A small aerial-survey firm maps crops and mine sites with a line-scan hyperspectral camera and a spinning lidar that are calibrated together. Its crews need an unmanned multirotor that carries both on a stabilised mount, flies from rough field edges and comes down under control when a motor fails. The first aircraft must be with crews this season, and about 60 a year follow. Two people drive it to site in a van, so it must pack down by hand.

The sensors are already chosen. The camera is a box 200 mm wide, 270 mm long and 188 mm high, with threads in its base and top. The lidar is a drum, 103 mm across and 72 mm long. Its base has one 1/4-20 thread and two 4 mm dowel holes 88.9 mm apart. A small survey inertial unit rides on the camera. The sensors must come off the aircraft as one set, without disturbing their calibration. The crews' chargers serve 44.4 V packs.

The maker is a small precision machine shop. It cannot lay up carbon laminate, and the season leaves no time for dedicated moulds or dies.

| Need | Target or limit |
|---|---|
| Take-off mass | under 25 kg, the limit of the flight category |
| Sensor set | 4.3 kg |
| Hover time | 21 min, with 20% of the charge kept back |
| Hover power | at most 3.2 kW, at 44.4 V |
| Width in flight, blades included | at most 1.8 m square |
| Height on the ground | at most 1.05 m |
| One motor lost | controlled descent |
| Sensor aim against the airframe | heading ±150°, roll and pitch ±40° |
| Sensors above flat ground | at least 50 mm at any aim |
| Weather, electronics bay | IP43 |
| Packing down the arms | by hand, no tools, nothing unplugged |

**Design reasoning**

## What 25 kg and 3.2 kW leave room for

I design to 24.9 kg, so hover needs 244 N. Power and width pull against each other: large discs save power but take room. The loss of a motor rules out four single rotors.

| Layout | At the brief's limits | Verdict |
|---|---|---|
| Four single rotors | One motor lost is one corner lost | Out |
| Eight rotors in a flat ring | 50 mm between tips in 1.8 m leaves 492 mm propellers: 1.52 m² of disc, about 3.4 kW from the packs, and eight arms | Out |
| Four coaxial pairs, 559 mm propellers | 3.4 kW at the shafts alone | Out |
| Four coaxial pairs, 737 mm propellers | 1.71 m² of disc, about 2.6 kW at the shafts | Chosen |

The last row takes each pair as one disc: 61 N through 0.427 m² has an ideal power of 466 W, or 1.86 kW for four. A figure of merit of 0.72 makes that 2.6 kW. Motors and controllers bring it to 3.11 kW and the electronics to 3.2 kW, or 72 A.

## Rotors and packs

Each rotor lifts 30.5 N in hover and takes 1.2 N m at 2,570 rpm. The bought 8110 direct-drive motor is rated at 1.5 N m and peaks at 2.5, so full lift is nearly twice the weight. If six rotors carry everything, each needs 1.2 × 8/6 = 1.6 N m. That is above the rating, so it serves only for the way down.

Two 16 Ah packs of 44.4 V, which the crews' chargers serve, hold 1,421 Wh, and 80% of that over 3.2 kW gives 21 minutes. A third pack would add 4 kg and break the mass limit. The packs sit on top, each under two straps on rubber pads, which leaves the belly to the sensors.

## Arms that swing sideways

At full lift, 1.9 times the weight, an arm carries about 116 N at 437 mm from its hinge, or 51 N m. The 30 × 1 mm tube has a section modulus of 639 mm³, and 555 mm³ across its pin hole. There 47 N m gives 85 MPa. Even three times that at the hole's edge stays below the roughly 500 MPa yield of 7075-T6. Fatigue at that hole still has to be worked out.

Folding downward would drive the arms into the legs, which stand on the same four headings. The arms therefore swing sideways by 90° on an upright pin. A cone screw with a knob draws each lug against its stop and down on the lower jaw. Two turns free it. A spring plunger is the second catch, and also holds the folded arm. The leads pass beside the pin through the middle of the joint, and a loop in the body pays out what the fold draws. A collar 225 mm out stops the hand that swings the arm.

## Holding the sensors still

Three equal direct drives turn pan, roll and tilt, with no gears and so no backlash. Each gives 1.25 N m rated and 3 N m peak. Sliding clamps balance the load, so the motors mainly accelerate it. At 10 rad/s², with inertias estimated from the layout:

| Axis | Inertia | Needed | Peak |
|---|---|---|---|
| Pan | 0.13 kg m² | 1.3 N m | 3 N m |
| Roll | 0.09 kg m² | 0.9 N m | 3 N m |
| Tilt | 0.07 kg m² | 0.7 N m | 3 N m |

The roll drive carries about 63 N overhung by 215 mm on bearings 31 mm apart. Its rear bearing therefore sees 63 × 215/31 = 440 N for each g, against 2.5 kN. The front one sees that and the load itself, about 500 N, against 2.9 kN. Screw heads and horns stop the axes at 171° and 48°.

Eight silicone mounts of 7 N/mm carry about 8 kg, which gives a natural frequency near 13 Hz. About a tenth of the rotors' 43 Hz shake gets through. The floating plate is wider than the opening below it, so torn rubber cannot drop the gimbal.

Camera and lidar stay bolted together in a cage. A threaded ring releases the whole gimbal, and a dowel enters before the thread so that the blind-mate connector meets squarely.

## Materials for a shop without laminate

| Pieces | Material | Process |
|---|---|---|
| Body plates, tray, isolator plates | 7075 sheet, 1.5 to 2.5 mm | laser |
| Arms, legs | 7075 tube, 1 mm wall | sawn, drilled |
| Root blocks, knuckles, leg sockets | 7075 | milled |
| Pod halves, tube clamps, pan hub, lidar bracket | 6061 | milled |
| Drive housings, end shields, quick release | 6061 | turned |
| Drive shafts | 7075 | turned |
| Pan arm, yoke, hoop | 6061 tube | bent in temper T4, then aged |
| Covers, antenna brackets, collars | PA12 | nylon powder printing |
| Pivot pins; lock screws | stainless 420; 303 | turned; pins hardened and ground |

At 60 a year nothing justifies a mould. Milled inside corners are mostly 6.5 mm, to suit a 12 mm cutter. Tubes bend at twice their diameter or more. Printing gives the side covers sloping louvres without tooling.

Motors, propellers, controllers, packs, autopilot, converters, bearings, antennas and silicone mounts are bought.

## Leads and stopping

Each controller has its own pair inside the arm. Gimbal power and data run through hollow shafts and tubes. The sensor leads hang outside in loops, with slack for all three axes. An arming button gates the rotor commands independently of the autopilot. But it can be reached only between the blades, and the radio's motor stop depends on the autopilot; should that hang with the rotors turning, neither would serve. A separate stop receiver, with its own whip under the body and a hand-held sender in the crew's kit, therefore opens the button's line on a coded command, and holds it open until the packs are unplugged. A lost link leaves the line closed.

## Building and servicing

Root blocks, leg sockets and electronics go on the bottom plate. The arms are pinned and plugged in while the body is open; covers and top plate follow. The gimbal is built on the bench and offered up from below, then propellers and packs go on. Two hatches under the tray give later access to the electronics. To remove the gimbal, a crew unplugs and unties the sensor leads, backs out one set screw and unscrews the ring.

## Check against the brief

| Target | Verdict |
|---|---|
| Under 25 kg | 24.9 kg estimated, without the rotor fuses; to be weighed, with only 80 g spare; what the fuses weigh beyond that must come off elsewhere |
| 4.3 kg sensor set | Within the drives' peak torque by estimate; to be tested |
| 21 min hover | 21 min calculated; to be flown |
| 3.2 kW at 44.4 V | 3.2 kW calculated, no margin; to be tested, and the propellers changed if it's over |
| 1.8 m square | Met: 1.62 m |
| 1.05 m high | Met: 0.93 m with antenna |
| One motor lost | Missed if a short takes the motor: without rotor fuses the packs' protection can cut off all eight. Otherwise the torque is there for a descent; to be tested |
| Aim ±150°, ±40° | Drives and stops allow ±170°, ±45°; the slack of the sensor leads is to be tested |
| 50 mm above ground | Not shown: 59 mm at the worst aim on stiff legs, with the sensors slid fully aft for balance (axes at 288 mm, less 1.4 mm of sag in the mounts; farthest lidar edge 227 mm from them); legs bent by the weight take about 6 mm if the feet slide, and flex and play in their sockets must be worked out |
| IP43 bay | To be tested; the leads are sealed into their grommets with silicone |
| Packing down by hand | Met, once the blades are turned along their arms, but it gains little |
| 60 a year, no dedicated moulds or dies | Met for moulds and dies; 60 a year isn't shown until the shop's machine hours are added up |
| First aircraft this season | Open: needs a schedule with the fuses, the tests and the bought parts' delivery |
| Sensors off as one set | Met: the ring frees the gimbal whole, and no joint between the sensors opens |

The weak spots are my own trades. Folding brings the rotor axes in only from 620 to 508 mm from the centre, the price of clearing the legs. With the blades along the arms it is still 1.48 m square: the crews must say whether their van takes that, or the fold must change. The rotors have no fuses and there is no contactor, so only pulling the pack plugs isolates the aircraft. A chafed arm lead could start a fire, so before release each controller's feed needs its own fuse on the power board, which the model doesn't have. Its rating has to be worked out from the motor's 30 A peak and what the arm leads bear, and its breaking capacity from the packs' short-circuit current; these set its size, and so whether the board has room for eight. A short then costs one rotor, but only if the fuse blows before the packs' own protection cuts off all eight, which must be tested. A false command to the stop receiver would drop the aircraft, so its link needs testing. The pods are open and drain, so IP43 covers the body alone. A hard landing on two feet loads the 4 mm flanges of the leg sockets heavily and needs a stress sum, then a drop test.

design.py (build123d, millimetres) builds the pieces and their assembly, and ends with product, the parts list, where each made piece names the folder of its shop programs. Its other words: bodies: what moves as one, the first standing still; joins: how the copies of a body hold; joints: a tree, each at 0 in the pose drawn; stops: copies that meet at the end of a range; cables: drawn only; order: each copy with the way it comes from, and how far; show: about six seconds of the product at work; yearly: how many are made in a year; spec: the ratings, loads, sizes and flows of such a product; drives: what moves each axis; tools: tool points with their payload; balances: it walks, flies, swims or balances. Part 1 of 4:

FILE: design.py
"""Coaxial eight-rotor survey drone with a three-axis gimbal, a hyperspectral imager and a lidar."""
import math

from build123d import *


# ---------------------------------------------------------------- fastenings
PITCH = {2.5: 0.45, 3: 0.5, 4: 0.7, 12: 1.75}  # ISO metric coarse
CLEAR = {2.5: 2.9, 3: 3.4, 4: 4.5}  # clearance holes
BUTTON_HEAD = {2.5: (4.7, 1.5, 1.5), 3: (5.7, 1.65, 2), 4: (7.6, 2.2, 2.5)}  # ISO 7380: across, high, key
CAP_HEAD = {3: (5.5, 3, 2.5), 4: (7, 4, 3)}  # ISO 4762: across, high, key
PIN_D = 3  # ISO 8752 spring pins through the tubes
LEAD = 0.5  # lead-in of bores and spigots
GLUE_GAP = 0.2  # on the diameter of a bonded tube
STRETCH = 0.03  # of rubber that grips
CORNER = 6.5  # inside corners that a 12 mm cutter leaves

# ---------------------------------------------------------------- body
BODY_Z = 685  # height of the arm roots
BODY_H = 56  # between the plates
PLATE_T = 1.5
EDGE_BREAK = 0.3  # chamfer round the plates and their hatch openings, on both faces
DECK_Z = BODY_Z - BODY_H / 2  # upper face of the bottom plate
BELLY_Z = DECK_Z - PLATE_T
CEILING_Z = BODY_Z + BODY_H / 2
ROOF_Z = CEILING_Z + PLATE_T
HEADINGS = (45, 135, 225, 315)  # arms and legs
DIHEDRAL = 2  # the arms rise outward
COVER_R, COVER_L, COVER_T = 140, 180, 1.6  # side covers: inner face from the centre, length, wall
COVER_SCREW_X, COVER_BOSS, COVER_BOSS_H = 42, 8, 11  # bosses for two screws through each plate
TAPPING, TAPPING_PILOT = (2.9, 9.5, (5.5, 2.4, 2)), 2.3  # screws of the nylon covers
LOUVRE_X, LOUVRE_L, LOUVRES, LOUVRE_PITCH, LOUVRE_SLIT = 45, 50, 8, 3.5, 0.9
STANDOFF_D, STANDOFF_TAP = 7, 9
SIDE_POSTS = [(x, y) for x in (128, -128) for y in (18, -18)]
END_POSTS = [(0, 120), (0, -120)]
HATCH_X, HATCH_OPEN, HATCH, HATCH_T = 60, (60, 110), (86, 124), 1  # one under each window of the tray; it slides out between the tray's spacers
CLINCH_HOLE, CLINCH_H, SEAL_W, SEAL_T = 4.2, 1.5, 4, 2.1  # the hatch seats on its nuts, which squeezes the foam tape by 29%
HATCH_SCREWS = [(x, y) for x in (38.5, -38.5) for y in (32, -32)]
HATCH_HOLES = [(side * HATCH_X + x, y) for side in (1, -1) for x, y in HATCH_SCREWS]
GIMBAL_LEAD_HOLE, LEG_LEAD_HOLE = (-77, 4), (-62, 108)  # the sensor leads leave beside the rear left leg
GROMMET_D, GROMMET_BORE = 14, 10
BUTTON_X, BUTTON_D = -40, 12  # arming button in the front cover
INLET_X, INLET_W, INLET_H, INLET_SCREW = 42, 33, 15, 22  # QS8 panel sockets in the rear cover, both the same way round
INLET_PINS, INLET_KEY = 16, 3.5  # minus is the pin on the chamfered side
WHIP_AT, WHIP_D, WHIP_L = (62, 120), 7, 72
STOP_WHIP_AT = (-62, -120)  # far from the radio's

# ---------------------------------------------------------------- packs and antennas
TRAY_GAP, TRAY_T, TRAY_W, TRAY_L = 15, 2, 238, 256
TRAY_Z = ROOF_Z + TRAY_GAP
PAD_W, PAD_L, PAD_T = 84, 44, 1
PACK_X, PACK_W, PACK_H, PACK_R = 63, 96, 72, 6
PACK_L = 274
PACK_Z = TRAY_Z + TRAY_T + PAD_T
STRAP_Y, STRAP_W, STRAP_T = 72, 25, 1.2
MAST_D, MAST_BORE, MAST_L, MAST_THREAD, MAST_PITCH, MAST_STUD = 12, 6, 108, 10, 1, 8
AERIAL_D, AERIAL_L = 36, 92
PUCK_X, PUCK_Z, PUCK_D, PUCK_H, PUCK_PCD = 212, 781, 68, 15, 44
BRACKET_W, BRACKET_FOOT, DISH_T = 16, 6, 6

# ---------------------------------------------------------------- avionics, all
STACK_HOLES = [(x, y) for x in (38, -38) for y in (14, -14)]
STACK_LOW, STACK_HIGH = 6, 20
POWER_W, POWER_CUT, POWER_T = 112, 29, 2
POWER_Z = DECK_Z + STACK_LOW
OUTLET_R, OUTLET_Y = 48, 9.5  # two XT60 outlets face each arm
PACK_PADS, PACK_PAD_Y = ((5.5, "red"), (15.5, "black")), 50  # each side of the centre line
PACK_HOLE, OUTLET_HOLE, OUTLET_PINS = 4.5, 2.7, 7.2
OUTLET_TABS, OUTLET_TAB_AHEAD, OUTLET_TAB = 13.5, 6, (1.7, 0.6)  # slots for the fixing tabs of an XT60PW
FUSED_PLUG_X, PAYLOAD_PLUG_Y, REGULATOR_PLUG_Y = 50.5, 10, 5.5  # pegs of the three Micro-Fit plugs
GIMBAL_PLUG_X, GIMBAL_PLUG_Y, MATED_PLUG = -47, -5, 10  # pins of the gimbal's XT30 outlet; how far a mated plug stands beyond the board
ARM_PLUG_X, FRONT_PLUG_X = 32, 16  # on the carrier board
CARRIER_L, CARRIER_W, BOARD_T = 92, 72, 1.6
CARRIER_Z = POWER_Z + POWER_T + STACK_HIGH
PILOT_W, PILOT_H, PILOT_HOLES, PILOT_RECESS = 38, 22, 31, (19, 7, 4.8)  # the carrier's socket stands in the recess
UNITS = {  # centre, size and spacing of the two screws along y
    "Payload converter": ((-104, 0), (32, 60, 16), 48),
    "Radio": ((0, 88), (62, 38, 15), 26),
    "Satellite receiver": ((0, -88), (62, 42, 14), 30),
    "Stop receiver": ((-46, -100), (24, 22, 10), 14),  # behind the arming button, whose line it opens
}
REGULATORS, REGULATOR, REGULATOR_HOLES = [(100, 20.5), (100, -20.5)], (24, 40, 11), 30

# ---------------------------------------------------------------- arm root
HINGE_R, HINGE_Y = 183, 26  # the pivot stands on one side of the arm, the lock on the other
FOLD = 90
LUG_R, LUG_H = 8, 35.8
JAW_GAP, EAR_R = 38, 9
WALL_T, RAIL_W = 4, 9
BLOCK_W = 2 * (HINGE_Y + EAR_R)
RAIL_Y = (BLOCK_W - RAIL_W) / 2
RAIL_HOLES = [(x, y) for x in (-16.5, -41) for y in (RAIL_Y, -RAIL_Y)]
RAIL_TAP = 9
WINDOW_W, WINDOW_H, LINER_T = 30, 26, 1.2
PIVOT_D, PIVOT_PLAY, PIVOT_GRIP, CLIP_D, CLIP_T = 8, 0.04, BODY_H + 0.2, 6, 0.7  # DIN 6799 clip 6
PIVOT_BORE, PIVOT_BORE_L = 5, 46
BUSH_D, BUSH_L, BUSH_FLANGE, BUSH_T = 10, 7.5, 15, 1
LOCK_THREAD, LOCK_NOSE, LOCK_SEAT, LOCK_CONE, LOCK_RELIEF = 12, 6, 9.4, 60, 9.4
LOCK_NOSE_L = (LOCK_SEAT - LOCK_NOSE) / 2 / math.tan(math.radians(LOCK_CONE / 2))
KNOB_D, KNOB_H, KNOB_Z, KNOB_DISH = 22, 7, 32, (17, 5)
LOCK_FREE, LOCK_OUT = 2, 2.5  # turns until the arm swings, and until the keeper's head meets the lower jaw
KEEPER, KEEPER_TAP = (4, 55), 9  # a long screw, set in the lock's nose with strong threadlocker
LOCK_GAP = 0.25  # the lock presses the lug down through this gap, which takes up the bushes' play
LATCH_THREAD, LATCH_PITCH, LATCH_L, LATCH_HEX, LATCH_KNOB = 10, 1, 8.5, (12, 4), (21, 12)  # index plunger
LATCH_PIN, LATCH_TRAVEL, LATCH_PLAY = 5, 5, 0.2
LATCH_TIP = BODY_H / 2 - LATCH_L - LATCH_TRAVEL
LATCH_AT = (round(LUG_R - LATCH_TIP * math.tan(math.radians(DIHEDRAL)) + LATCH_PIN / 2 + LATCH_PLAY, 1),  # its pin drops in front of the open lug,
            HINGE_Y - LUG_R - LATCH_PIN / 2 - LATCH_PLAY)  # and behind the folded one
KNUCKLE_D, KNUCKLE_END, KNUCKLE_PIN, CABLE_BORE, BELL_MOUTH = 35, 46, 28, 26, 1.5

# ---------------------------------------------------------------- arms, pods and rotors
ARM_REACH = 437  # hinge to rotor axis
ARM_D, ARM_WALL, ARM_START = 30, 1, -2
ARM_LEAD_D, POWER_LEADS, SIGNAL_LEAD, LOOP_X, LOOP_R = 3.4, [(4.5, 2), (8.5, 2)], (-6, 6), -75, 19  # where the leads lie in the tube; their loop in the body
COLLAR_AT, COLLAR_D, COLLAR_L = 225, 42, 16
POD_D, POD_H, POD_WALL, POD_FLOOR, POD_SPLIT, POD_STEP = 88, 34, 1.25, 2.5, 0.3, 19
NOSE_ROOT, NOSE_END, NOSE_W, NOSE_R, NOSE_SEAT, NOSE_PIN = 47, 80, 45, 17.5, 7, 63.5
ARM_END = ARM_REACH - NOSE_ROOT + 2
CLAMP_X, CLAMP_Y = (-54, -73), 19
LAMP_X, LAMP_W, LAMP_L, LAMP_SCREW, LAMP_FLANGE, LENS_D, LENS_L = 46.5, 20, 34, 12, 3, 14, 24
LEAD_HOLE_X, LEAD_HOLE_D = 34, 13
ESC_L, ESC_W, ESC_H, ESC_SCREW, ESC_FOOT = 50, 30, 17, 32, 5
MOTOR_D, MOTOR_H, MOTOR_PCD, MOTOR_PILOT, MOTOR_SHAFT = 87, 29, 36, 27, 12
MOTOR_STACK_Z, MOTOR_STACK = 9.5, 10
MOTOR_BEARING_D, MOTOR_BEARING_B, MOTOR_BEARING_Z = 24, 6, (0, 16)  # 6901
PROP_D, HUB_D, HUB_H, HUB_BORE, PROP_PCD, PROP_CLAMP_T = 737, 36, 8, 10, 23, 2
BLADE = [  # radius, chord, thickness, pitch angle
    (13, 24, 7, 0), (30, 27, 7, 6), (48, 37, 6.5, 13), (70, 53, 6, 21), (95, 62, 5.5, 22), (130, 60, 5, 17), (180, 53, 4, 12),
    (240, 44, 3.2, 9), (300, 33, 2.5, 7), (345, 22, 2, 6), (PROP_D / 2, 9, 1.2, 6)]
BLADE_HEADINGS = (5, -25, -35, 43, 3, 5, -22, -22)  # upper and lower rotor of each arm
SPINS = (1, -1, -1, 1, 1, -1, -1, 1)  # 1: anticlockwise from above

# ---------------------------------------------------------------- legs
LEG_R, LEG_SPLAY, LEG_D, LEG_WALL = 165, 29, 22, 1
SOCKET_W, SOCKET_R, SOCKET_ROOT, SOCKET_END, SOCKET_BOLT, SOCKET_FLANGE = 26, 9, 14, 56, 38, 4
LEG_PLAY, FOOT_D, FOOT_L = 0.15, 25, 18
LEG_L = round((BELLY_Z - FOOT_D / 2) / math.cos(math.radians(LEG_SPLAY)) - SOCKET_ROOT, 1)

# ---------------------------------------------------------------- isolator and quick release
HANGERS = [(x, y) for x in (104, -104) for y in (45, -45)]
HANGER_L, ISOLATOR_T = 30, 2.5
HANGER_Z = BELLY_Z - HANGER_L  # upper face of the hanger plate
DAMPERS, DAMPER_R, DAMPER_D, DAMPER_H, DAMPER_WALL = 8, 72, 18, 15, 1.2  # 7 N/mm each: the gimbal hangs at 13 Hz, and gets a tenth of the rotors' 43 Hz
HANGER_ARM, SPOKE_W = 24, 18
FLOAT_Z = HANGER_Z + DAMPER_H  # underside of the floating plate
POST_D, POST_BORE, POST_PCD, POST_FLANGE, POST_FLANGE_T = 37, 25, 31, 65, 4
POST_WAIST, POST_END = 30, 11
RELEASE_THREAD, RELEASE_PITCH, RELEASE_PILOT, RELEASE_BOSS, RELEASE_DOWEL = 68, 1.5, 50, 14, 28
DOWEL_L, DOWEL_SEAT = 20, 7  # it stands out 13, so that the ring, which hangs down 11, finds no thread until the dowel is in its hole
MATE_D, MATE_T, MATE_BARREL, MATE_NOSE, MATE_TAIL, MATE_ROOM, MATE_WEB = 38, 1.5, 22, 18, 17, 9, 2.5  # blind-mate connector in the coupling
MATE_SCREWS, MATE_TAP = [(POST_PCD / 2, 0), (-POST_PCD / 2, 0)], 5.5
RING_D, RING_H, RING_LIP, RING_BORE, RING_SCREW = 76, 18, 3, 60, (3, 5)

# ---------------------------------------------------------------- gimbal drive, measured back from its front face
DRIVE_D, DRIVE_FLANGE, DRIVE_PCD, CAP_SCREW = 76, 83, 76.5, 2.5
STATOR_D, STATOR_BORE, STATOR_Z, STATOR_L, WINDING_H = 70, 51, 12, 18, 5
ROTOR_BORE, ROTOR_Z, ROTOR_L = 40, 10, 22
FRONT_BORE, FRONT_D, FRONT_B, FRONT_Z = 30, 42, 7, 1.5  # thin-section bearing
FRONT_SEAT = FRONT_D + 0.03  # its outer ring is bonded, since warm aluminium would let go of a press fit
RING_SEAT = 33.5  # shoulders that touch its inner ring only
REAR_BORE, REAR_D, REAR_B, REAR_Z = 17, 30, 7, 32.5  # 6903: the roll drive's carries 440 N for each g, and bears 2.5 kN
WAVE_H = 1.4
HOUSING_L, SHIELD_Z, SHIELD_BACK, CAP_Z, DRIVE_L = 39.5, 38, 42.5, 41.5, 53
CAP_BORE, CAP_FLOOR = 70, 1.5
SHAFT_OUT, SHAFT_END, SHAFT_BORE, SHAFT_PCD, SHAFT_TAP = -3, 43.5, 10, 21, 8.5
MAGNET_D, MAGNET_H = 15, 5
DRIVE_BOARD_D, DRIVE_BOARD_T, DRIVE_BOARD_PCD, DRIVE_BOARD_GAP, DRIVE_BOARD_HOLE = 68, 1.2, 58, 3, 9
DRIVE_BOARD_Z = SHIELD_BACK + DRIVE_BOARD_GAP
NOTCH_W, NOTCH_IN, NOTCH_PHASES, LEADS_OUT = 11, 0, 120, 240  # where leads pass the board's edge, and where they leave for the shaft
CAP_WAY_Z, CAP_WAY_D = 46.5, 8  # from the board's room into the tube
HUB_FACE, HUB_SEAT, HUB_BASE = -1, -6, -7  # a hub on the shaft: its back, its screw heads, the tube's near side
COLLAR_TOP = FRONT_Z - 0.05
STOP_R, STOP_SCREW, STOP_Z = 32, (3, 5), -4.5  # a screw head on the housing's face; horns on the hub meet it
STOP_HEAD = CAP_HEAD[STOP_SCREW[0]][0] / 2
PAN_STOP, SWING_STOP = 171, 48  # each way; the controller keeps to 170 and 45
HORN_W, HORN_FILLET = 8, 2.2
SLEEVE_WALL, SLEEVE_ROOT, SLEEVE_L = 2, 48, 36  # tube sockets of the caps
IDLER_D, IDLER_L, IDLER_PCD, IDLER_ROOT, IDLER_COVER_T = 56, 24, 50, 37, 1.5

# ---------------------------------------------------------------- gimbal frame and sensors
PAN_ANGLE, PAN_Z = -6, 531
AXES_Y, AXES_Z = -40, 288  # where roll and tilt meet
PAN_TUBE_D, PAN_TUBE_WALL, PAN_TUBE_BEND = 40, 1.5, 100
YOKE_D, YOKE_WALL, YOKE_BEND, YOKE_BACK = 25, 1.5, 50, 210
HOOP_D, HOOP_WALL, HOOP_BEND, HOOP_X, HOOP_TOP = 15, 1.5, 30, 117.5, 135
CAGE_X = 11  # the yoke is slid over to balance the tilt motor
PAN_HUB_D, PAN_HUB_ROOM, PAN_HUB_ROOT, PAN_HUB_DROP = 45, 38, 25, 28
SADDLE_SPLIT, STRAP_WALL = 0.4, 2.5
ROLL_SADDLE = (YOKE_D, 48, 44, 4, 19, 17.5)  # tube, length, width, screw, screws along and across
KEY_D, KEY_L, KEY_X, KEY_SLIDE, KEY_PLAY = 4, 30, 7, 4, 0.05  # two pins through the yoke slide in pockets of its clamp, and keep it from turning
KEY_DEEP, ROLL_EAR, ROLL_CROWN = KEY_D / 2 + KEY_PLAY, 8, 26.6  # the roll strap is stepped down under its screws
TILT_SADDLE = (HOOP_D, 40, 34, 3, 15.5, 12.5)
BAR_TOP, BAR_H, BAR_W, BAR_SOCKET = -107, 18, 21, 15
GYRO, GYRO_HOLES, GYRO_Z, GYRO_WAY = (22, 30, 10), 20, -4, 7  # inertial sensor in the bar's hollow; its lead's way through hoop and bar
BED_L, BED_W, BED_H, BED_WALL = 96, 40, 20, 2  # dovetail bed in the middle of the bar
DOVE_W, DOVE_L, DOVE_H, DOVE_DEEP, DOVE_ANGLE, DOVE_PLAY = 70, 104, 14, 8, 60, 0.2
DOVE_FLAT, DOVE_SEAT = 29, 5
DOVE_HOLES = [(x, y) for x in (17, -17) for y in (44, -44)]
TRIM_Y, TRIM_FORE, TRIM_AFT, TRIM_W, TRIM_T = 38, 4, 12, 14, 4  # slotted foot of the top post, and how far the sensor slides
IMAGER_W, IMAGER_H = 200, 188
IMAGER_L, IMAGER_Y, IMAGER_WALL = 270, -11, 3
IMAGER_Z = BAR_TOP + BED_H - DOVE_DEEP + DOVE_H  # its underside
IMAGER_FRONT = IMAGER_Y - IMAGER_L / 2
FAN_X, FAN_Z, FAN_D = 22, 126, 80
PLUGS, PLUG_D, PLUG_L = [(-75, 156), (-48, 143), (-70, 103), (-70, 76), (-45, 76), (-75, 41)], 15, 18
WINDOWS, WINDOW_D, WINDOW_DEEP = [(45, -100), (-45, -100)], 52, 6
SURVEY_Y, SURVEY_Z, SURVEY, SURVEY_SCREW = -88, 86, (70, 75, 18), 28
LIDAR_D, LIDAR_L, LIDAR_BACK, LIDAR_Z, LIDAR_PEGS = 103, 72, 97, -148, 88.9
LIDAR_SCREW, LIDAR_PITCH, LIDAR_TAP, LIDAR_WASHER = 6.35, 1.27, 7.1, 1  # 1/4-20 UNC
LIDAR_PIN, LIDAR_PIN_L, LIDAR_PIN_HOLE = 4, 8, 3.98
ANGLE_T, ANGLE_W, ANGLE_FLANGE, ANGLE_FLANGE_T = 3, 84, 26, 4  # lidar bracket
ANGLE_STEM, ANGLE_PAD, ANGLE_BAR = 40, 50, (100, 12)
ANGLE_HOLES, ANGLE_PINS = [(30, 17), (-30, 17)], [(38, 9), (-38, 9)]
RIB_X, RIB_T, RIB_LOW, RIB_STEP, RIB_END = 15, 2.5, 13, 34, 78  # two ribs: full height as far as the step, low beyond
TIE_W, TIE_T, TIE_BUNDLE = 4.8, 1.2, 10  # cable ties of the sensor leads
LEG_TIES, ARM_TIE_Y, HOOP_TIE_X = (100, 152), 85, -60

TILT_X = HOOP_X + HOOP_D / 2 - HUB_BASE  # front faces of the tilt drive and the idler
ROLL_Y = YOKE_BACK + YOKE_D / 2 - HUB_BASE  # front face of the roll drive
BASE, TOP = (Align.CENTER, Align.CENTER, Align.MIN), (Align.CENTER, Align.CENTER, Align.MAX)


# ================================================================ features
def rise(d, height):
    """A round boss up from the current locations."""
    Cylinder(d / 2, height, align=BASE)


def sink(d, depth, lead=0.0):
    """A hole down from the current locations, with a lead-in."""
    Cylinder(d / 2, depth, align=TOP, mode=Mode.SUBTRACT)
    if lead:
        Cone(d / 2, d / 2 + lead, lead, align=TOP, mode=Mode.SUBTRACT)


def tapped(d, depth):
    """A blind tapped hole, whose core drill goes three pitches deeper."""
    sink(d, depth)
    sink(d - PITCH[d], depth + 3 * PITCH[d])


def facing(origin, normal):
    return Plane(origin, z_dir=normal).location


def ring_of(pcd, count=4, start=45):
    return [(pcd / 2 * math.cos(a), pcd / 2 * math.sin(a)) for a in (math.radians(start + k * 360 / count) for k in range(count))]


def level(points, z):
    return [(x, y, z) for x, y in points]


def inside_corners(sketch):
    face = sketch.face()
    around = ring_of(0.4, 24, 7)
    return [v for v in sketch.vertices() if sum(face.is_inside((v.X + x, v.Y + y)) for x, y in around) > 13]


def half_section(*corners):
    """Half the section of a turned piece, from corners (diameter, z) or (diameter, z, chamfer)."""
    with BuildSketch(Plane.XZ) as section:
        Polygon(*[(d / 2, z) for d, z, *_ in corners], align=None)
        for d, z, size in (c for c in corners if len(c) == 3):
            chamfer(section.vertices().sort_by_distance((d / 2, z, 0))[0], size)
    return section.sketch


def at(frame, x=0.0, y=0.0, z=0.0):
    return [round(v, 3) for v in (frame * Pos(x, y, z)).position]


def way(frame, x=0.0, y=0.0, z=1.0):
    return [round(v, 5) for v in (frame * Pos(x, y, z)).position - frame.position]


ROOTS = [Rot(0, 0, heading) * Pos(HINGE_R, 0, BODY_Z) for heading in HEADINGS]
COVERS = [Rot(0, 0, turn) * Plane((0, -COVER_R, BODY_Z), (1, 0, 0), (0, -1, 0)).location for turn in (0, 90, 180, 270)]
COVER_HOLES = [tuple(at(cover, x, 0, -COVER_BOSS / 2)[:2]) for cover in COVERS for x in (COVER_SCREW_X, -COVER_SCREW_X)]
BLOCK_HOLES = [tuple(at(root, x, y)[:2]) for root in ROOTS for x, y in RAIL_HOLES]
TRAY_POSTS = [(x, y) for x, y in BLOCK_HOLES if abs(y) < STRAP_Y + 10 and abs(x) < COVER_R - 10]
UNIT_HOLES = [(x, y + side * gap / 2) for (x, y), gap in [*((u[0], u[2]) for u in UNITS.values()), *((r, REGULATOR_HOLES) for r in REGULATORS)] for side in (1, -1)]
DAMPER_HOLES = ring_of(2 * DAMPER_R, DAMPERS, 180 / DAMPERS)
COAX_X = SIDE_POSTS[0][0] + 1


# ================================================================ body
def plate_outline():
    """The octagon of both body plates, with the holes that they share."""
    with BuildSketch() as plate:
        Polygon(*[tuple(at(root, -LUG_R, side * (BLOCK_W / 2 + 1))[:2]) for root in ROOTS for side in (-1, 1)], align=None)
        fillet(plate.vertices(), 4)
        with Locations(*BLOCK_HOLES, *SIDE_POSTS, *END_POSTS):
            Circle(CLEAR[4] / 2, mode=Mode.SUBTRACT)
        with Locations(*COVER_HOLES):
            Circle(CLEAR[3] / 2, mode=Mode.SUBTRACT)
    return plate.sketch


def handled_edges(plate):
    """The edges of a plate's outline and of the openings that a hand reaches through."""
    return [edge for face in plate.faces().filter_by(Plane.XY) for wire in face.wires() if wire.length > sum(HATCH_OPEN) for edge in wire.edges()]


def make_bottom_plate():
    with BuildPart() as plate:
        extrude(plate_outline(), PLATE_T)
        with BuildSketch():
            with Locations(*HANGERS):
                Circle(CLEAR[4] / 2)
            with Locations(*STACK_HOLES, *UNIT_HOLES):
                Circle(CLEAR[3] / 2)
            with Locations(GIMBAL_LEAD_HOLE, LEG_LEAD_HOLE):
                Circle(GROMMET_D / 2)
            with Locations(WHIP_AT, STOP_WHIP_AT):
                Circle(3.25)
        extrude(amount=PLATE_T, mode=Mode.SUBTRACT)
        chamfer(handled_edges(plate), EDGE_BREAK)
    return plate.part


def make_top_plate():
    with BuildPart() as plate:
        extrude(plate_outline(), PLATE_T)
        with BuildSketch():
            with GridLocations(2 * HATCH_X, 0, 2, 1):
                RectangleRounded(*HATCH_OPEN, 10)
            with Locations(*HATCH_HOLES):
                Circle(CLINCH_HOLE / 2)
            with Locations((COAX_X, 0), (-COAX_X, 0)):
                Circle(4)
        extrude(amount=PLATE_T, mode=Mode.SUBTRACT)
        chamfer(handled_edges(plate), EDGE_BREAK)
    return plate.part


def make_hatch():
    with BuildPart() as hatch:
        with BuildSketch():
            RectangleRounded(*HATCH, 14)
            with Locations(*HATCH_SCREWS):
                Circle(CLEAR[3] / 2, mode=Mode.SUBTRACT)
        extrude(amount=HATCH_T)
    return hatch.part


def make_standoff():
    with BuildPart() as standoff:
        revolve(half_section((0, 0), (STANDOFF_D, 0, 0.3), (STANDOFF_D, BODY_H, 0.3), (0, BODY_H)), Axis.Z)
        with Locations((0, 0, BODY_H)), Locations(Pos(), Pos(0, 0, -BODY_H) * Rot(180, 0, 0)):
            tapped(4, STANDOFF_TAP)
    return standoff.part


def cover_blank():
    """A side wall, outside toward +z, with a stiffening rim and four bosses behind. It slides out sideways between the plates."""
    height = BODY_H - 0.4
    with BuildPart() as cover:
        with BuildSketch():
            Rectangle(COVER_L, height)
        extrude(amount=COVER_T)
        with BuildSketch():
            with Locations((0, (height - COVER_T) / 2), (0, (COVER_T - height) / 2)):
                Rectangle(COVER_L - 12, COVER_T)
        extrude(amount=-4)
        with Locations(*[facing((x, side * BODY_H / 2, -COVER_BOSS / 2), (0, side, 0)) for x in (COVER_SCREW_X, -COVER_SCREW_X) for side in (1, -1)]):
            Box(COVER_BOSS, COVER_BOSS, COVER_BOSS_H, align=TOP)
            sink(TAPPING_PILOT, COVER_BOSS_H)
    return cover.part


def make_side_cover():
    with BuildPart() as cover:
        add(cover_blank())
        with Locations((LOUVRE_X, 0), (-LOUVRE_X, 0)):
            Box(LOUVRE_L + 6, LOUVRES * LOUVRE_PITCH + 4, 2.5, align=TOP)
            with GridLocations(0, LOUVRE_PITCH, 1, LOUVRES):  # slits that slope down and out
                Box(LOUVRE_L, LOUVRE_SLIT, 10, rotation=(40, 0, 0), mode=Mode.SUBTRACT)
    return cover.part


def make_front_cover():
    with BuildPart() as cover:
        add(cover_blank())
        with Locations((BUTTON_X, 0, COVER_T)):
            sink(BUTTON_D + 0.3, COVER_T)
    return cover.part


def make_rear_cover():
    with BuildPart() as cover:
        add(cover_blank())
        with Locations((INLET_X, 0), (-INLET_X, 0)):
            Box(2 * INLET_SCREW + 9, INLET_H + 8, 5, align=TOP)
            Box(INLET_W + 0.4, INLET_H + 0.4, 12, mode=Mode.SUBTRACT)
            with Locations((INLET_SCREW, 0, COVER_T), (-INLET_SCREW, 0, COVER_T)):
                sink(TAPPING_PILOT, COVER_T + 5)
    return cover.part


def make_tray():
    with BuildPart() as tray:
        with BuildSketch() as outline:
            RectangleRounded(TRAY_W, TRAY_L, 10)
            with Locations(*TRAY_POSTS):
                Circle(9)
            fillet(inside_corners(outline), 6)
            with Locations(*TRAY_POSTS, *END_POSTS):
                Circle(CLEAR[4] / 2, mode=Mode.SUBTRACT)
            Circle(MAST_THREAD / 2 + 0.1, mode=Mode.SUBTRACT)
            with GridLocations(2 * PACK_X, 0, 2, 1):
                RectangleRounded(PACK_W - 6, 2 * STRAP_Y - PAD_L - 4, 10, mode=Mode.SUBTRACT)
                with GridLocations(0, STRAP_Y + PAD_L / 2 + TRAY_L / 2 - 6, 1, 2):
                    SlotOverall(PACK_W - 6, 22, mode=Mode.SUBTRACT)
                with GridLocations(PACK_W + STRAP_T + 0.6, 2 * STRAP_Y, 2, 2):
                    RectangleRounded(3, STRAP_W + 0.6, 0.8, mode=Mode.SUBTRACT)  # the slots keep the straps, and so the packs, from sliding
        extrude(amount=TRAY_T)
    return tray.part


def make_grip_pad():
    with BuildPart() as pad:
        with BuildSketch():
            RectangleRounded(PAD_W, PAD_L, 5)
        extrude(amount=PAD_T)
    return pad.part


def make_mast():
    relief, end = MAST_THREAD - 1.5, MAST_L + MAST_STUD
    with BuildPart() as mast:
        revolve(half_section(
            (MAST_BORE, -MAST_STUD), (MAST_THREAD, -MAST_STUD, 0.7), (MAST_THREAD, -2), (relief, -2), (relief, 0), (MAST_D, 0),
            (MAST_D, MAST_L), (relief, MAST_L), (relief, MAST_L + 2), (MAST_THREAD, MAST_L + 2), (MAST_THREAD, end, 0.7), (MAST_BORE, end)), Axis.Z)
    return mast.part


BRACKET_WAY = [(COAX_X - 1, ROOF_Z - 2), (154, PUCK_Z + 4), (PUCK_X - PUCK_D / 2 + 2, PUCK_Z + 4)]


def make_antenna_bracket():
    """Stands on the roof at the +x side, with the aircraft's centre as its origin."""
    (foot, _), (knee, _), _ = BRACKET_WAY
    rim, seat = PUCK_X - PUCK_D / 2, PUCK_Z - ROOF_Z
    with BuildPart() as bracket:
        with BuildSketch(Plane.XZ) as side:
            Polygon((foot - 7, 0), (foot + 9, 0), (knee + 4, seat - 3), (rim + 4, seat - DISH_T), (rim + 4, seat), (rim - 0.5, seat),
                    (rim - 0.5, seat + 10), (knee - 6, seat + 10), align=None)
            fillet([side.vertices().sort_by_distance(p)[0] for p in ((knee + 4, seat - 3, 0), (knee - 6, seat + 10, 0))], 6)
        extrude(amount=BRACKET_W / 2, both=True)
        with BuildSketch():
            with Locations((foot, 0)):
                RectangleRounded(19, 50, 6)
        extrude(amount=BRACKET_FOOT)
        with Locations((PUCK_X, 0, seat - DISH_T)):
            Cone(PUCK_D / 2 - 3, PUCK_D / 2, DISH_T, align=BASE)
        with Locations((PUCK_X, 0, seat)):
            sink(PUCK_PCD - 14, DISH_T)
            with Locations(*ring_of(PUCK_PCD, 3, 0)):
                sink(CLEAR[3], DISH_T)
        with Locations(*level(SIDE_POSTS[:2], BRACKET_FOOT)):
            sink(CLEAR[4], BRACKET_FOOT)
        with BuildLine() as channel:  # for the coaxial lead
            FilletPolyline(*[(x, 0, z - ROOF_Z) for x, z in BRACKET_WAY], radius=10)
        with BuildSketch(Plane(channel.line @ 0, z_dir=channel.line % 0)):
            Circle(3)
        sweep(path=channel.wire(), mode=Mode.SUBTRACT)
    return bracket.part


def make_power_board():
    with BuildPart() as board:
        with BuildSketch() as outline:
            Rectangle(POWER_W, POWER_W)
            chamfer(outline.vertices(), POWER_CUT)
            with Locations(*STACK_HOLES):
                Circle(1.6, mode=Mode.SUBTRACT)
            with Locations(*[(s * x, PACK_PAD_Y) for x, _ in PACK_PADS for s in (1, -1)]):
                Circle(PACK_HOLE / 2, mode=Mode.SUBTRACT)
            with PolarLocations(OUTLET_R, len(HEADINGS), HEADINGS[0]), GridLocations(0, 2 * OUTLET_Y, 1, 2):
                with GridLocations(0, OUTLET_PINS, 1, 2):
                    Circle(OUTLET_HOLE / 2, mode=Mode.SUBTRACT)
                with Locations((OUTLET_TAB_AHEAD, 0)), GridLocations(0, OUTLET_TABS, 1, 2):
                    SlotOverall(*OUTLET_TAB, mode=Mode.SUBTRACT)
            with Locations((-FUSED_PLUG_X, PAYLOAD_PLUG_Y), (FUSED_PLUG_X, REGULATOR_PLUG_Y), (FUSED_PLUG_X, -REGULATOR_PLUG_Y)):
                Circle(1.5, mode=Mode.SUBTRACT)
        extrude(amount=POWER_T)
    return board.part


def make_carrier_board():
    with BuildPart() as board:
        with BuildSketch():
            RectangleRounded(CARRIER_L, CARRIER_W, 4)
            with Locations(*STACK_HOLES):
                Circle(1.6, mode=Mode.SUBTRACT)
            with GridLocations(PILOT_HOLES, PILOT_HOLES, 2, 2):
                Circle(1.35, mode=Mode.SUBTRACT)
        extrude(amount=BOARD_T)
    return board.part


# ================================================================ arms
def make_root_block():
    """Fork of the arm hinge. The arm leaves along +x; the wall behind the jaws is the stop at both ends of the fold."""
    back, tail = -LUG_R - WALL_T, RAIL_HOLES[-1][0]
    with BuildPart() as block:
        with BuildSketch() as plan:
            with Locations((back + WALL_T / 2, 0)):
                Rectangle(WALL_T, BLOCK_W)
            for side in (1, -1):
                with Locations((0, side * HINGE_Y)):
                    Circle(EAR_R)
                    Rectangle(-back, 2 * EAR_R, align=(Align.MAX, Align.CENTER))
                with Locations((tail, side * RAIL_Y)):
                    Circle(RAIL_W / 2)
                    Rectangle(back - tail, RAIL_W, align=(Align.MIN, Align.CENTER))
            fillet(inside_corners(plan), CORNER)
            with GridLocations(0, 2 * (RAIL_Y - CORNER - 0.5), 1, 2), Locations((tail + 11.5, 0)):
                Circle(CORNER + 2, mode=Mode.SUBTRACT)  # waist between the screws
        extrude(amount=BODY_H / 2, both=True)
        with BuildSketch(Plane.XY.offset(JAW_GAP / 2)) as ear:  # the upper jaw carries the latch
            SlotCenterPoint((LATCH_AT[0] / 2, (HINGE_Y + LATCH_AT[1]) / 2), LATCH_AT, 2 * EAR_R)
            with Locations((back, LATCH_AT[1] - EAR_R)):
                Rectangle(LATCH_AT[0] - back, EAR_R, align=(Align.MIN, Align.MIN))
                Rectangle(-back, HINGE_Y - LATCH_AT[1] + EAR_R, align=(Align.MIN, Align.MIN))
                Rectangle(WALL_T, 2 * CORNER, align=(Align.MIN, Align.MAX))
            fillet([v for v in inside_corners(ear) if v.Y < LATCH_AT[1]], CORNER)
        extrude(amount=(BODY_H - JAW_GAP) / 2)
        with Locations((-LUG_R, 0, JAW_GAP / 2)):  # the lower jaw stands higher under the lock, where no bush lies
            Box(BLOCK_W, BLOCK_W, JAW_GAP, align=(Align.MIN, Align.MIN, Align.MAX), mode=Mode.SUBTRACT)
            Box(BLOCK_W, BLOCK_W, (JAW_GAP + LUG_H) / 2 + LOCK_GAP, align=(Align.MIN, Align.MAX, Align.MAX), mode=Mode.SUBTRACT)
        with BuildSketch(Plane.YZ):
            RectangleRounded(WINDOW_W, WINDOW_H, CORNER)
        extrude(amount=back - 2, mode=Mode.SUBTRACT)
        with Locations((0, HINGE_Y, BODY_H / 2)):
            sink(PIVOT_D, BODY_H, LEAD)
        with Locations((0, -HINGE_Y, BODY_H / 2)):
            sink(LOCK_THREAD, BODY_H / 2)
            sink(CLEAR[KEEPER[0]], BODY_H)
        with Locations((*LATCH_AT, BODY_H / 2)):
            sink(LATCH_THREAD, BODY_H / 2)
        with Locations(Pos(), Rot(180, 0, 0)), Locations(*level(RAIL_HOLES, BODY_H / 2)):
            tapped(4, RAIL_TAP)
    return block.part


def make_knuckle():
    """The lug is level; the sleeve and the face that it stands on rise with the arm."""
    arm = Rot(0, -DIHEDRAL, 0)
    with BuildPart() as knuckle:
        with BuildSketch() as plan:
            with Locations((-LUG_R, 0)):
                Rectangle(2 * LUG_R + 1, 2 * (HINGE_Y + LUG_R), align=(Align.MIN, Align.CENTER))
            fillet(plan.vertices().group_by(Axis.X)[0].sort_by(Axis.Y)[-1], LUG_R)
            fillet(plan.vertices().group_by(Axis.X)[0].sort_by(Axis.Y)[0], 3)
        extrude(amount=LUG_H / 2, both=True)
        split(bisect_by=Plane(arm * facing((LUG_R, 0, 0), (1, 0, 0))), keep=Keep.BOTTOM)
        with Locations(arm * facing((0, 0, 0), (1, 0, 0))):
            rise(KNUCKLE_D, KNUCKLE_END)
        with Locations(arm * facing((KNUCKLE_END, 0, 0), (1, 0, 0))):
            sink(ARM_D + GLUE_GAP, KNUCKLE_END - ARM_START, LEAD)
            sink(CABLE_BORE, KNUCKLE_END + 2 * LUG_R)
        with Locations(arm * Pos(KNUCKLE_PIN, 0, KNUCKLE_D)):
            sink(PIN_D, 2 * KNUCKLE_D)
        with Locations(Pos(0, HINGE_Y, LUG_H / 2), Pos(0, HINGE_Y, -LUG_H / 2) * Rot(180, 0, 0)):
            sink(BUSH_D, LUG_H, LEAD)
        with Locations((0, -HINGE_Y, LUG_H / 2)):
            sink(LOCK_NOSE, LUG_H)
            Cone(LOCK_NOSE / 2, LOCK_SEAT / 2, LOCK_NOSE_L, align=TOP, mode=Mode.SUBTRACT)
            Box(LUG_R, LOCK_NOSE, LUG_H, align=(Align.MAX, Align.CENTER, Align.MAX), mode=Mode.SUBTRACT)  # the keeper leaves by this slot
        with Locations(facing((-LUG_R, 0, -LUG_R * math.tan(math.radians(DIHEDRAL))), (-1, 0, 0))):  # the leads bend over this mouth
            Cone(CABLE_BORE / 2 - LEAD, CABLE_BORE / 2 + BELL_MOUTH, BELL_MOUTH + LEAD, align=TOP, mode=Mode.SUBTRACT)
    return knuckle.part


def make_window_liner():
    """Keeps the leads off the edges of the root block's window. Its flange, at z = 0, lies on the wall's inner face."""
    width, height, radius = WINDOW_W - 0.4, WINDOW_H - 0.4, CORNER - 0.2
    with BuildPart() as part:
        with BuildSketch():
            RectangleRounded(width + 4, height + 4, radius + 2)
        extrude(amount=-2)
        with BuildSketch():
            RectangleRounded(width, height, radius)
        extrude(amount=WALL_T - 0.4)
        with BuildSketch():
            RectangleRounded(width - 2 * LINER_T, height - 2 * LINER_T, radius - LINER_T)
        extrude(amount=WALL_T, both=True, mode=Mode.SUBTRACT)
        fillet(part.faces().sort_by(Axis.Z)[0].inner_wires()[0].edges(), 2)
        fillet(part.faces().sort_by(Axis.Z)[-1].inner_wires()[0].edges(), 0.8)
    return part.part


def make_pivot_pin():
    d, groove = PIVOT_D - PIVOT_PLAY, -PIVOT_GRIP
    with BuildPart() as pin:
        revolve(half_section(
            (0, 2 - PIVOT_BORE_L), (PIVOT_BORE, 2 - PIVOT_BORE_L), (PIVOT_BORE, 2), (11.5, 2, LEAD), (11.5, 0), (d, 0), (d, groove), (CLIP_D, groove), (CLIP_D, groove - CLIP_T - 0.05),
            (d, groove - CLIP_T - 0.05), (d, groove - 3, 0.8), (0, groove - 3)), Axis.Z)
    return pin.part


def make_lock_screw():
    """Its cone draws the lug in to its stop and down on the lower jaw; z = 0 is the lug's top."""
    knob, cone = KNOB_Z - LUG_H / 2, 0.2 / math.tan(math.radians(LOCK_CONE / 2))
    top, (dish, deep) = knob + KNOB_H, KNOB_DISH
    with BuildPart() as screw:
        revolve(half_section(
            (0, -LOCK_NOSE_L), (LOCK_NOSE, -LOCK_NOSE_L), (LOCK_SEAT + 0.4, cone), (LOCK_THREAD, cone + 1.1), (LOCK_THREAD, knob - 3), (LOCK_RELIEF, knob - 3),
            (LOCK_RELIEF, knob), (KNOB_D, knob), (KNOB_D, top, 0.8), (dish, top), (dish, top - deep), (0, top - deep)), Axis.Z)
        with Locations(facing((0, 0, -LOCK_NOSE_L), (0, 0, -1))):
            tapped(KEEPER[0], KEEPER_TAP)
    return screw.part


def tube(d, wall, length, cross_holes):
    """A straight tube along +x with holes (distance, diameter, direction) through both walls."""
    with BuildPart() as part:
        with BuildSketch(Plane.YZ):
            Circle(d / 2)
            Circle(d / 2 - wall, mode=Mode.SUBTRACT)
        extrude(amount=length)
        for x, hole, direction in cross_holes:
            with Locations(facing((x, 0, 0), direction)):
                Cylinder(hole / 2, 2 * d, mode=Mode.SUBTRACT)
    return part.part


ARM_HOLES = [(x - ARM_START, PIN_D, (0, 0, 1)) for x in (KNUCKLE_PIN, ARM_REACH - NOSE_PIN)]
LEG_HOLES = [(SOCKET_BOLT - SOCKET_ROOT, CLEAR[4], (0, 1, 0))]


def make_arm_tube():
    return tube(ARM_D, ARM_WALL, ARM_END - ARM_START, ARM_HOLES)


def make_arm_collar():
    bore, half = ARM_D + 0.4, COLLAR_L / 2
    with BuildPart() as collar:
        revolve(half_section((bore, -half, LEAD), (COLLAR_D, -half, 2), (COLLAR_D, half, 2), (bore, half, LEAD)), Axis.Z)
    return collar.part


def make_pod_half():
    """Carries one motor on its +z face. Two of them, one turned over, clamp the end of the arm."""
    with BuildPart() as pod:
        with BuildSketch(Plane.XY.offset(POD_SPLIT)) as plan:
            Circle(POD_D / 2)
            Rectangle(NOSE_ROOT, NOSE_W, align=(Align.MAX, Align.CENTER))
            fillet(inside_corners(plan), CORNER)
            Polygon((LAMP_X, LAMP_W / 2), (30, POD_D / 2 - 12), (30, 12 - POD_D / 2), (LAMP_X, -LAMP_W / 2), align=None)
        extrude(amount=POD_STEP - POD_SPLIT)
        with BuildSketch(Plane.YZ.offset(-NOSE_ROOT)):
            with BuildLine():
                Polyline((-NOSE_W / 2, NOSE_SEAT - 1), (-NOSE_W / 2, POD_SPLIT), (NOSE_W / 2, POD_SPLIT), (NOSE_W / 2, NOSE_SEAT - 1))
                left, right = ring_of(2 * NOSE_R, 1, 125)[0], ring_of(2 * NOSE_R, 1, 55)[0]
                Line((NOSE_W / 2, NOSE_SEAT - 1), right)
                ThreePointArc(right, (0, NOSE_R), left)
                Line(left, (-NOSE_W / 2, NOSE_SEAT - 1))
            make_face()
        extrude(amount=NOSE_ROOT - NOSE_END)
        with Locations((0, 0, POD_STEP)):
            rise(POD_D, POD_H - POD_STEP)
        with Locations((0, 0, POD_H - POD_FLOOR)):
            sink(POD_D - 2 * POD_WALL, POD_H)
        with Locations(facing((-NOSE_END, 0, 0), (-1, 0, 0))):
            sink(ARM_D, NOSE_END - ARM_REACH + ARM_END)
            sink(CABLE_BORE, NOSE_END - POD_D / 2 + 6)
        with Locations((LAMP_X, 0, 0)):
            Box(12, 13, 12, mode=Mode.SUBTRACT)  # the light's plug passes here
        with Locations((0, 0, POD_H)):
            sink(MOTOR_PILOT + 0.1, POD_FLOOR, LEAD)
            with Locations((LEAD_HOLE_X, 0), (-LEAD_HOLE_X, 0), *ring_of(2 * LEAD_HOLE_X)):  # motor leads, and air for the controller
                sink(LEAD_HOLE_D, POD_FLOOR)
            with Locations(*ring_of(MOTOR_PCD)):
                sink(CLEAR[4], POD_FLOOR)
            with Locations((0, ESC_SCREW), (0, -ESC_SCREW)):
                sink(3, POD_FLOOR)
        with Locations(*[(x, 0, NOSE_R) for x in CLAMP_X]):
            with Locations((0, CLAMP_Y)):
                sink(CLEAR[3], NOSE_R)
            with Locations((0, -CLAMP_Y)):
                sink(3, NOSE_R)
            with Locations((0, CLAMP_Y), (0, -CLAMP_Y)):
                sink(6.5, NOSE_R - NOSE_SEAT)
        with Locations((-NOSE_PIN, 0, NOSE_R)):
            sink(PIN_D, NOSE_R)
        with Locations(facing((LAMP_X, 0, LAMP_SCREW), (1, 0, 0))):
            sink(3, 6)
    return pod.part


def make_light_board():
    with BuildPart() as board:
        with BuildSketch():
            RectangleRounded(LAMP_L, LAMP_W - 2, 3)
            with GridLocations(2 * LAMP_SCREW, 0, 2, 1):
                Circle(1.6, mode=Mode.SUBTRACT)
        extrude(amount=BOARD_T)
    return board.part


def make_light_lens():
    with BuildPart() as lens:
        with BuildSketch():
            RectangleRounded(LAMP_L, LAMP_W - 2, 3)
            with GridLocations(2 * LAMP_SCREW, 0, 2, 1):
                Circle(CLEAR[3] / 2, mode=Mode.SUBTRACT)
        extrude(amount=LAMP_FLANGE)
        Cone(LENS_D / 2 + 1, LENS_D / 2 - 2, LENS_L, align=BASE)
        fillet(lens.edges().sort_by(Axis.Z)[-1], 4)
        Cone(LENS_D / 2 - 0.5, LENS_D / 2 - 4, LENS_L - 3, align=BASE, mode=Mode.SUBTRACT)
    return lens.part


def make_propeller_clamp():
    with BuildPart() as clamp:
        with BuildSketch():
            Circle(HUB_D / 2 - 2)
            Circle(HUB_BORE / 2, mode=Mode.SUBTRACT)
            with Locations(*ring_of(PROP_PCD)):
                Circle(CLEAR[3] / 2, mode=Mode.SUBTRACT)
        extrude(amount=PROP_CLAMP_T)
    return clamp.part


# ================================================================ legs
LEG_TILT = Rot(0, 180 - LEG_SPLAY, 0)  # +z runs down the leg


def make_leg_socket():
    """Hangs under the bottom plate, on the screws of the root block above it."""
    holes = [(x + HINGE_R - LEG_R, y) for x, y in RAIL_HOLES]
    outer, inner = (at(LEG_TILT, side * SOCKET_W / 2, 0, SOCKET_ROOT)[0] for side in (-1, 1))
    near, far, half = holes[0][0] + 5, holes[-1][0] - 5, BLOCK_W / 2 + 0.5
    with BuildPart() as socket:
        with BuildSketch():
            with Locations(((outer + inner) / 2, 0)):
                Rectangle(outer - inner + 1, SOCKET_W + 1)
        extrude(amount=-SOCKET_END / 2)
        split(bisect_by=Plane(LEG_TILT * Pos(0, 0, SOCKET_ROOT)), keep=Keep.BOTTOM)
        with BuildSketch() as flange:
            Polygon((far, -half), (near, -half), (outer + 0.5, -SOCKET_W / 2 - 0.5), (outer + 0.5, SOCKET_W / 2 + 0.5), (near, half), (far, half), align=None)
            fillet([v for v in flange.vertices() if abs(v.Y) > SOCKET_W], 4)
        extrude(amount=-SOCKET_FLANGE)
        with BuildSketch(LEG_TILT * Pos(0, 0, SOCKET_ROOT)):
            RectangleRounded(SOCKET_W, SOCKET_W, SOCKET_R)
        extrude(amount=SOCKET_END - SOCKET_ROOT)
        with Locations(LEG_TILT * Pos(0, 0, SOCKET_END)):
            sink(LEG_D + LEG_PLAY, SOCKET_END - SOCKET_ROOT, LEAD)
        with Locations(LEG_TILT * facing((0, SOCKET_W / 2, SOCKET_BOLT), (0, 1, 0))):
            sink(CLEAR[4], SOCKET_W)
        with Locations(*holes):
            sink(CLEAR[4], SOCKET_FLANGE)
    return socket.part


def make_leg():
    return tube(LEG_D, LEG_WALL, LEG_L, LEG_HOLES)


# ================================================================ isolator and quick release
def make_hanger_plate():
    with BuildPart() as plate:
        with BuildSketch() as outline:
            Circle(DAMPER_R + 13)
            for x, y in HANGERS:
                SlotCenterPoint((x / 2, y / 2), (x, y), HANGER_ARM)
            fillet(inside_corners(outline), 14)
            Circle(DAMPER_R - 13, mode=Mode.SUBTRACT)
            with Locations(*HANGERS, *DAMPER_HOLES):
                Circle(CLEAR[4] / 2, mode=Mode.SUBTRACT)
        extrude(amount=ISOLATOR_T)
    return plate.part

def make_floating_plate():
    """A spoke for each damper. It is wider than the hanger plate's opening, so the gimbal cannot fall."""
    with BuildPart() as plate:
        with BuildSketch() as outline:
            for x, y in DAMPER_HOLES:
                SlotCenterPoint((x / 2, y / 2), (x, y), SPOKE_W)
            fillet(inside_corners(outline), 4)
            Circle(POST_BORE / 2 - 1, mode=Mode.SUBTRACT)
            with Locations(*DAMPER_HOLES):
                Circle(CLEAR[4] / 2, mode=Mode.SUBTRACT)
            with Locations(*ring_of(POST_PCD)):
                Circle(CLEAR[3] / 2, mode=Mode.SUBTRACT)
        extrude(amount=ISOLATOR_T)
    return plate.part


RELEASE_Z = PAN_Z + DRIVE_L + RELEASE_BOSS  # where the gimbal comes off
POST_H = FLOAT_Z - RELEASE_Z


def make_release_post():
    pilot = RELEASE_PILOT - 0.1
    with BuildPart() as post:
        revolve(half_section(
            (POST_BORE, POST_H, LEAD), (POST_D, POST_H, LEAD), (POST_D, POST_H - POST_END), (POST_WAIST, POST_H - POST_END), (POST_WAIST, POST_END), (POST_D, POST_END),
            (POST_D, POST_FLANGE_T), (POST_FLANGE, POST_FLANGE_T, LEAD), (POST_FLANGE, 0),
            (pilot, 0), (pilot, -3, LEAD), (pilot - 5, -3), (pilot - 5, 0), (POST_BORE, 0, LEAD)), Axis.Z)
        with Locations(*level(ring_of(POST_PCD), POST_H)):
            tapped(3, 7)
        with Locations((RELEASE_DOWEL, 0, POST_FLANGE_T)):
            sink(CLEAR[PIN_D], POST_FLANGE_T)
        with Locations(Rot(180, 0, 0)), Locations(*MATE_SCREWS):
            tapped(CAP_SCREW, MATE_TAP)
    return post.part


def make_release_ring():
    """Its lip, at z = 0, bears on the post's flange and draws the gimbal up; a set screw on the flange's edge keeps it from shaking loose."""
    low, relief = RING_LIP - RING_H, RELEASE_THREAD + 0.6
    with BuildPart() as ring:
        revolve(half_section(
            (RING_BORE, RING_LIP), (RING_D, RING_LIP, 1), (RING_D, low, 1), (RELEASE_THREAD, low), (RELEASE_THREAD, -4),
            (relief, -4), (relief, 0), (RING_BORE, 0)), Axis.Z)
        with Locations(facing((RING_D / 2, 0, -POST_FLANGE_T / 2), (1, 0, 0))):
            sink(*RING_SCREW)
    return ring.part


# ================================================================ gimbal drives: the output faces -z
FRONT_BACK = FRONT_Z + FRONT_B
FRONT_LIP = [(FRONT_SEAT, FRONT_Z), (FRONT_D - 3, FRONT_Z), (FRONT_D - 3, 0.8), (RING_SEAT + 1, 0.8), (RING_SEAT + 1, 0)]  # dust gap round the hub's collar
RECESS = (FRONT_D + 5, STATOR_D - 2, 3)  # room for the end winding: inside, outside, floor


def make_drive_housing():
    bore, flange = STATOR_D + 0.05, HOUSING_L - 9
    with BuildPart() as housing:
        revolve(half_section(
            (DRIVE_D, 0, 1.5), (DRIVE_D, flange), (DRIVE_FLANGE, flange, LEAD), (DRIVE_FLANGE, HOUSING_L), (bore, HOUSING_L, LEAD), (bore, STATOR_Z),
            (RECESS[1], STATOR_Z), (RECESS[1], FRONT_BACK), (FRONT_SEAT, FRONT_BACK, LEAD), *FRONT_LIP), Axis.Z)
        with BuildSketch(Plane.XY.offset(RECESS[2])):
            Circle(RECESS[1] / 2)
            Circle(RECESS[0] / 2, mode=Mode.SUBTRACT)
        extrude(amount=FRONT_BACK - RECESS[2], mode=Mode.SUBTRACT)
        with Locations(*level(ring_of(DRIVE_PCD), HOUSING_L)):
            tapped(CAP_SCREW, 6)
        with Locations((STOP_R, 0, RECESS[2])):
            sink(STOP_SCREW[0], RECESS[2])
    return housing.part


def make_drive_shaft():
    front, rear, drum, back = FRONT_BORE + 0.015, REAR_BORE + 0.01, ROTOR_BORE - 0.04, ROTOR_Z + ROTOR_L
    with BuildPart() as shaft:
        revolve(half_section(
            (SHAFT_BORE, SHAFT_OUT, LEAD), (front, SHAFT_OUT, LEAD), (front, FRONT_BACK), (RING_SEAT, FRONT_BACK), (RING_SEAT, ROTOR_Z - 1),
            (ROTOR_BORE + 3, ROTOR_Z - 1), (ROTOR_BORE + 3, ROTOR_Z), (drum, ROTOR_Z), (drum, back, LEAD), (REAR_BORE + 2.5, back), (REAR_BORE + 2.5, REAR_Z),
            (rear, REAR_Z), (rear, SHAFT_END, 0.3), (MAGNET_D + 0.1, SHAFT_END), (MAGNET_D + 0.1, SHAFT_END - MAGNET_H), (SHAFT_BORE, SHAFT_END - MAGNET_H)), Axis.Z)
        with Locations(Rot(180, 0, 0)), Locations(*level(ring_of(SHAFT_PCD), -SHAFT_OUT)):
            tapped(4, SHAFT_TAP)
        with Locations(*level(ring_of(ROTOR_BORE - 10.5, 8, 0), back)):
            sink(7, ROTOR_L - 3)  # lightening
    return shaft.part


def make_end_shield():
    spigot, floor = STATOR_D - 0.02, REAR_Z + REAR_B + WAVE_H
    with BuildPart() as shield:
        revolve(half_section(
            (REAR_D + 0.02, REAR_Z, 0.3), (REAR_D + 5, REAR_Z, LEAD), (REAR_D + 5, SHIELD_Z), (spigot, SHIELD_Z, 0.3), (spigot, HOUSING_L), (DRIVE_FLANGE, HOUSING_L),
            (DRIVE_FLANGE, CAP_Z), (CAP_BORE - 0.2, CAP_Z), (CAP_BORE - 0.2, SHIELD_BACK, 0.3), (REAR_D - 5, SHIELD_BACK), (REAR_D - 5, floor), (REAR_D + 0.02, floor)), Axis.Z)
        with BuildSketch(Plane.XY.offset(SHIELD_Z)):
            for k in range(3):
                SlotArc(CenterArc((0, 0), 26, 120 * k - 30, 60), 14)
        extrude(amount=SHIELD_BACK - SHIELD_Z, mode=Mode.SUBTRACT)
        with Locations(*level(ring_of(DRIVE_PCD), CAP_Z)):
            sink(CLEAR[CAP_SCREW], CAP_Z - HOUSING_L)
        with Locations(*level(ring_of(DRIVE_BOARD_PCD, 3, 60), SHIELD_BACK)):
            sink(3, SHIELD_BACK - SHIELD_Z)
    return shield.part


def make_drive_board():
    with BuildPart() as board:
        with BuildSketch():
            Circle(DRIVE_BOARD_D / 2)
            Circle(DRIVE_BOARD_HOLE / 2, mode=Mode.SUBTRACT)
            with Locations(*[Rot(0, 0, angle) * Pos(DRIVE_BOARD_D / 2, 0) for angle in (NOTCH_IN, NOTCH_PHASES)]):
                RectangleRounded(NOTCH_W, NOTCH_W, 2, mode=Mode.SUBTRACT)
            with Locations(*ring_of(DRIVE_BOARD_PCD, 3, 60)):
                Circle(1.6, mode=Mode.SUBTRACT)
        extrude(amount=DRIVE_BOARD_T)
    return board.part


def make_pan_cap():
    """Closes the pan drive, and is the gimbal's half of the quick release; its web carries the socket."""
    top, relief = DRIVE_L + RELEASE_BOSS, RELEASE_THREAD - 2.5
    web = top - MATE_ROOM
    with BuildPart() as cap:
        revolve(half_section(
            (CAP_BORE, CAP_Z, 0.3), (DRIVE_FLANGE, CAP_Z), (DRIVE_FLANGE, DRIVE_L), (relief, DRIVE_L), (relief, DRIVE_L + 4), (RELEASE_THREAD, DRIVE_L + 4),
            (RELEASE_THREAD, top, 1), (RELEASE_PILOT, top, LEAD), (RELEASE_PILOT, web), (MATE_TAIL + 0.2, web), (MATE_TAIL + 0.2, web - MATE_WEB),
            (relief - 7, web - MATE_WEB), (relief - 7, DRIVE_L - 2), (CAP_BORE, DRIVE_L - 2)), Axis.Z)
        with Locations(*level(ring_of(DRIVE_PCD), DRIVE_L)):
            sink(CLEAR[CAP_SCREW], DRIVE_L - CAP_Z)
        with Locations((RELEASE_DOWEL, 0, top)):
            sink(PIN_D, DOWEL_SEAT)
        with Locations(*level(MATE_SCREWS, web)):
            sink(CAP_SCREW, MATE_WEB)
    return cap.part


def boss_width(tube_d):
    return tube_d + 2 * SLEEVE_WALL + 1


def sleeve(tube_d, root, z):
    """A socket along +x on the face x = root, for a bonded and pinned tube that ends 2 behind that face."""
    with Locations(facing((root, 0, z), (1, 0, 0))):
        rise(tube_d + 2 * SLEEVE_WALL, SLEEVE_L)
    with Locations(facing((root + SLEEVE_L, 0, z), (1, 0, 0))):
        sink(tube_d + GLUE_GAP, SLEEVE_L + 2, LEAD)
    with Locations((root + SLEEVE_L / 2, 0, z)):
        Cylinder(PIN_D / 2, 2 * tube_d, mode=Mode.SUBTRACT)


def cap_axis(tube_d, back=DRIVE_L):
    return back - boss_width(tube_d) / 2


def socket_cap(tube_d):
    """Closes a drive and hangs it on the end of a tube."""
    width = boss_width(tube_d)
    with BuildPart() as cap:
        with BuildSketch(Plane.XY.offset(CAP_Z)) as plan:
            Circle(DRIVE_FLANGE / 2)
            Rectangle(SLEEVE_ROOT, width, align=(Align.MIN, Align.CENTER))
            fillet(inside_corners(plan), CORNER)
        extrude(amount=DRIVE_L - CAP_Z)
        with Locations((SLEEVE_ROOT, 0, DRIVE_L)):
            Box(SLEEVE_ROOT - DRIVE_FLANGE / 2 - 0.5, width, width, align=(Align.MAX, Align.CENTER, Align.MAX))
        sleeve(tube_d, SLEEVE_ROOT, cap_axis(tube_d))
        with Locations(facing((0, 0, CAP_Z), (0, 0, -1))):
            sink(CAP_BORE, DRIVE_L - CAP_Z - CAP_FLOOR, 0.3)
        with Locations(facing((SLEEVE_ROOT, 0, CAP_WAY_Z), (1, 0, 0))):
            sink(CAP_WAY_D, SLEEVE_ROOT - CAP_BORE / 2 + 2)
        with Locations(*level(ring_of(DRIVE_PCD), DRIVE_L)):
            sink(CLEAR[CAP_SCREW], DRIVE_L - CAP_Z)
    return cap.part


def make_roll_cap():
    return socket_cap(PAN_TUBE_D)


def make_tilt_cap():
    return socket_cap(YOKE_D)
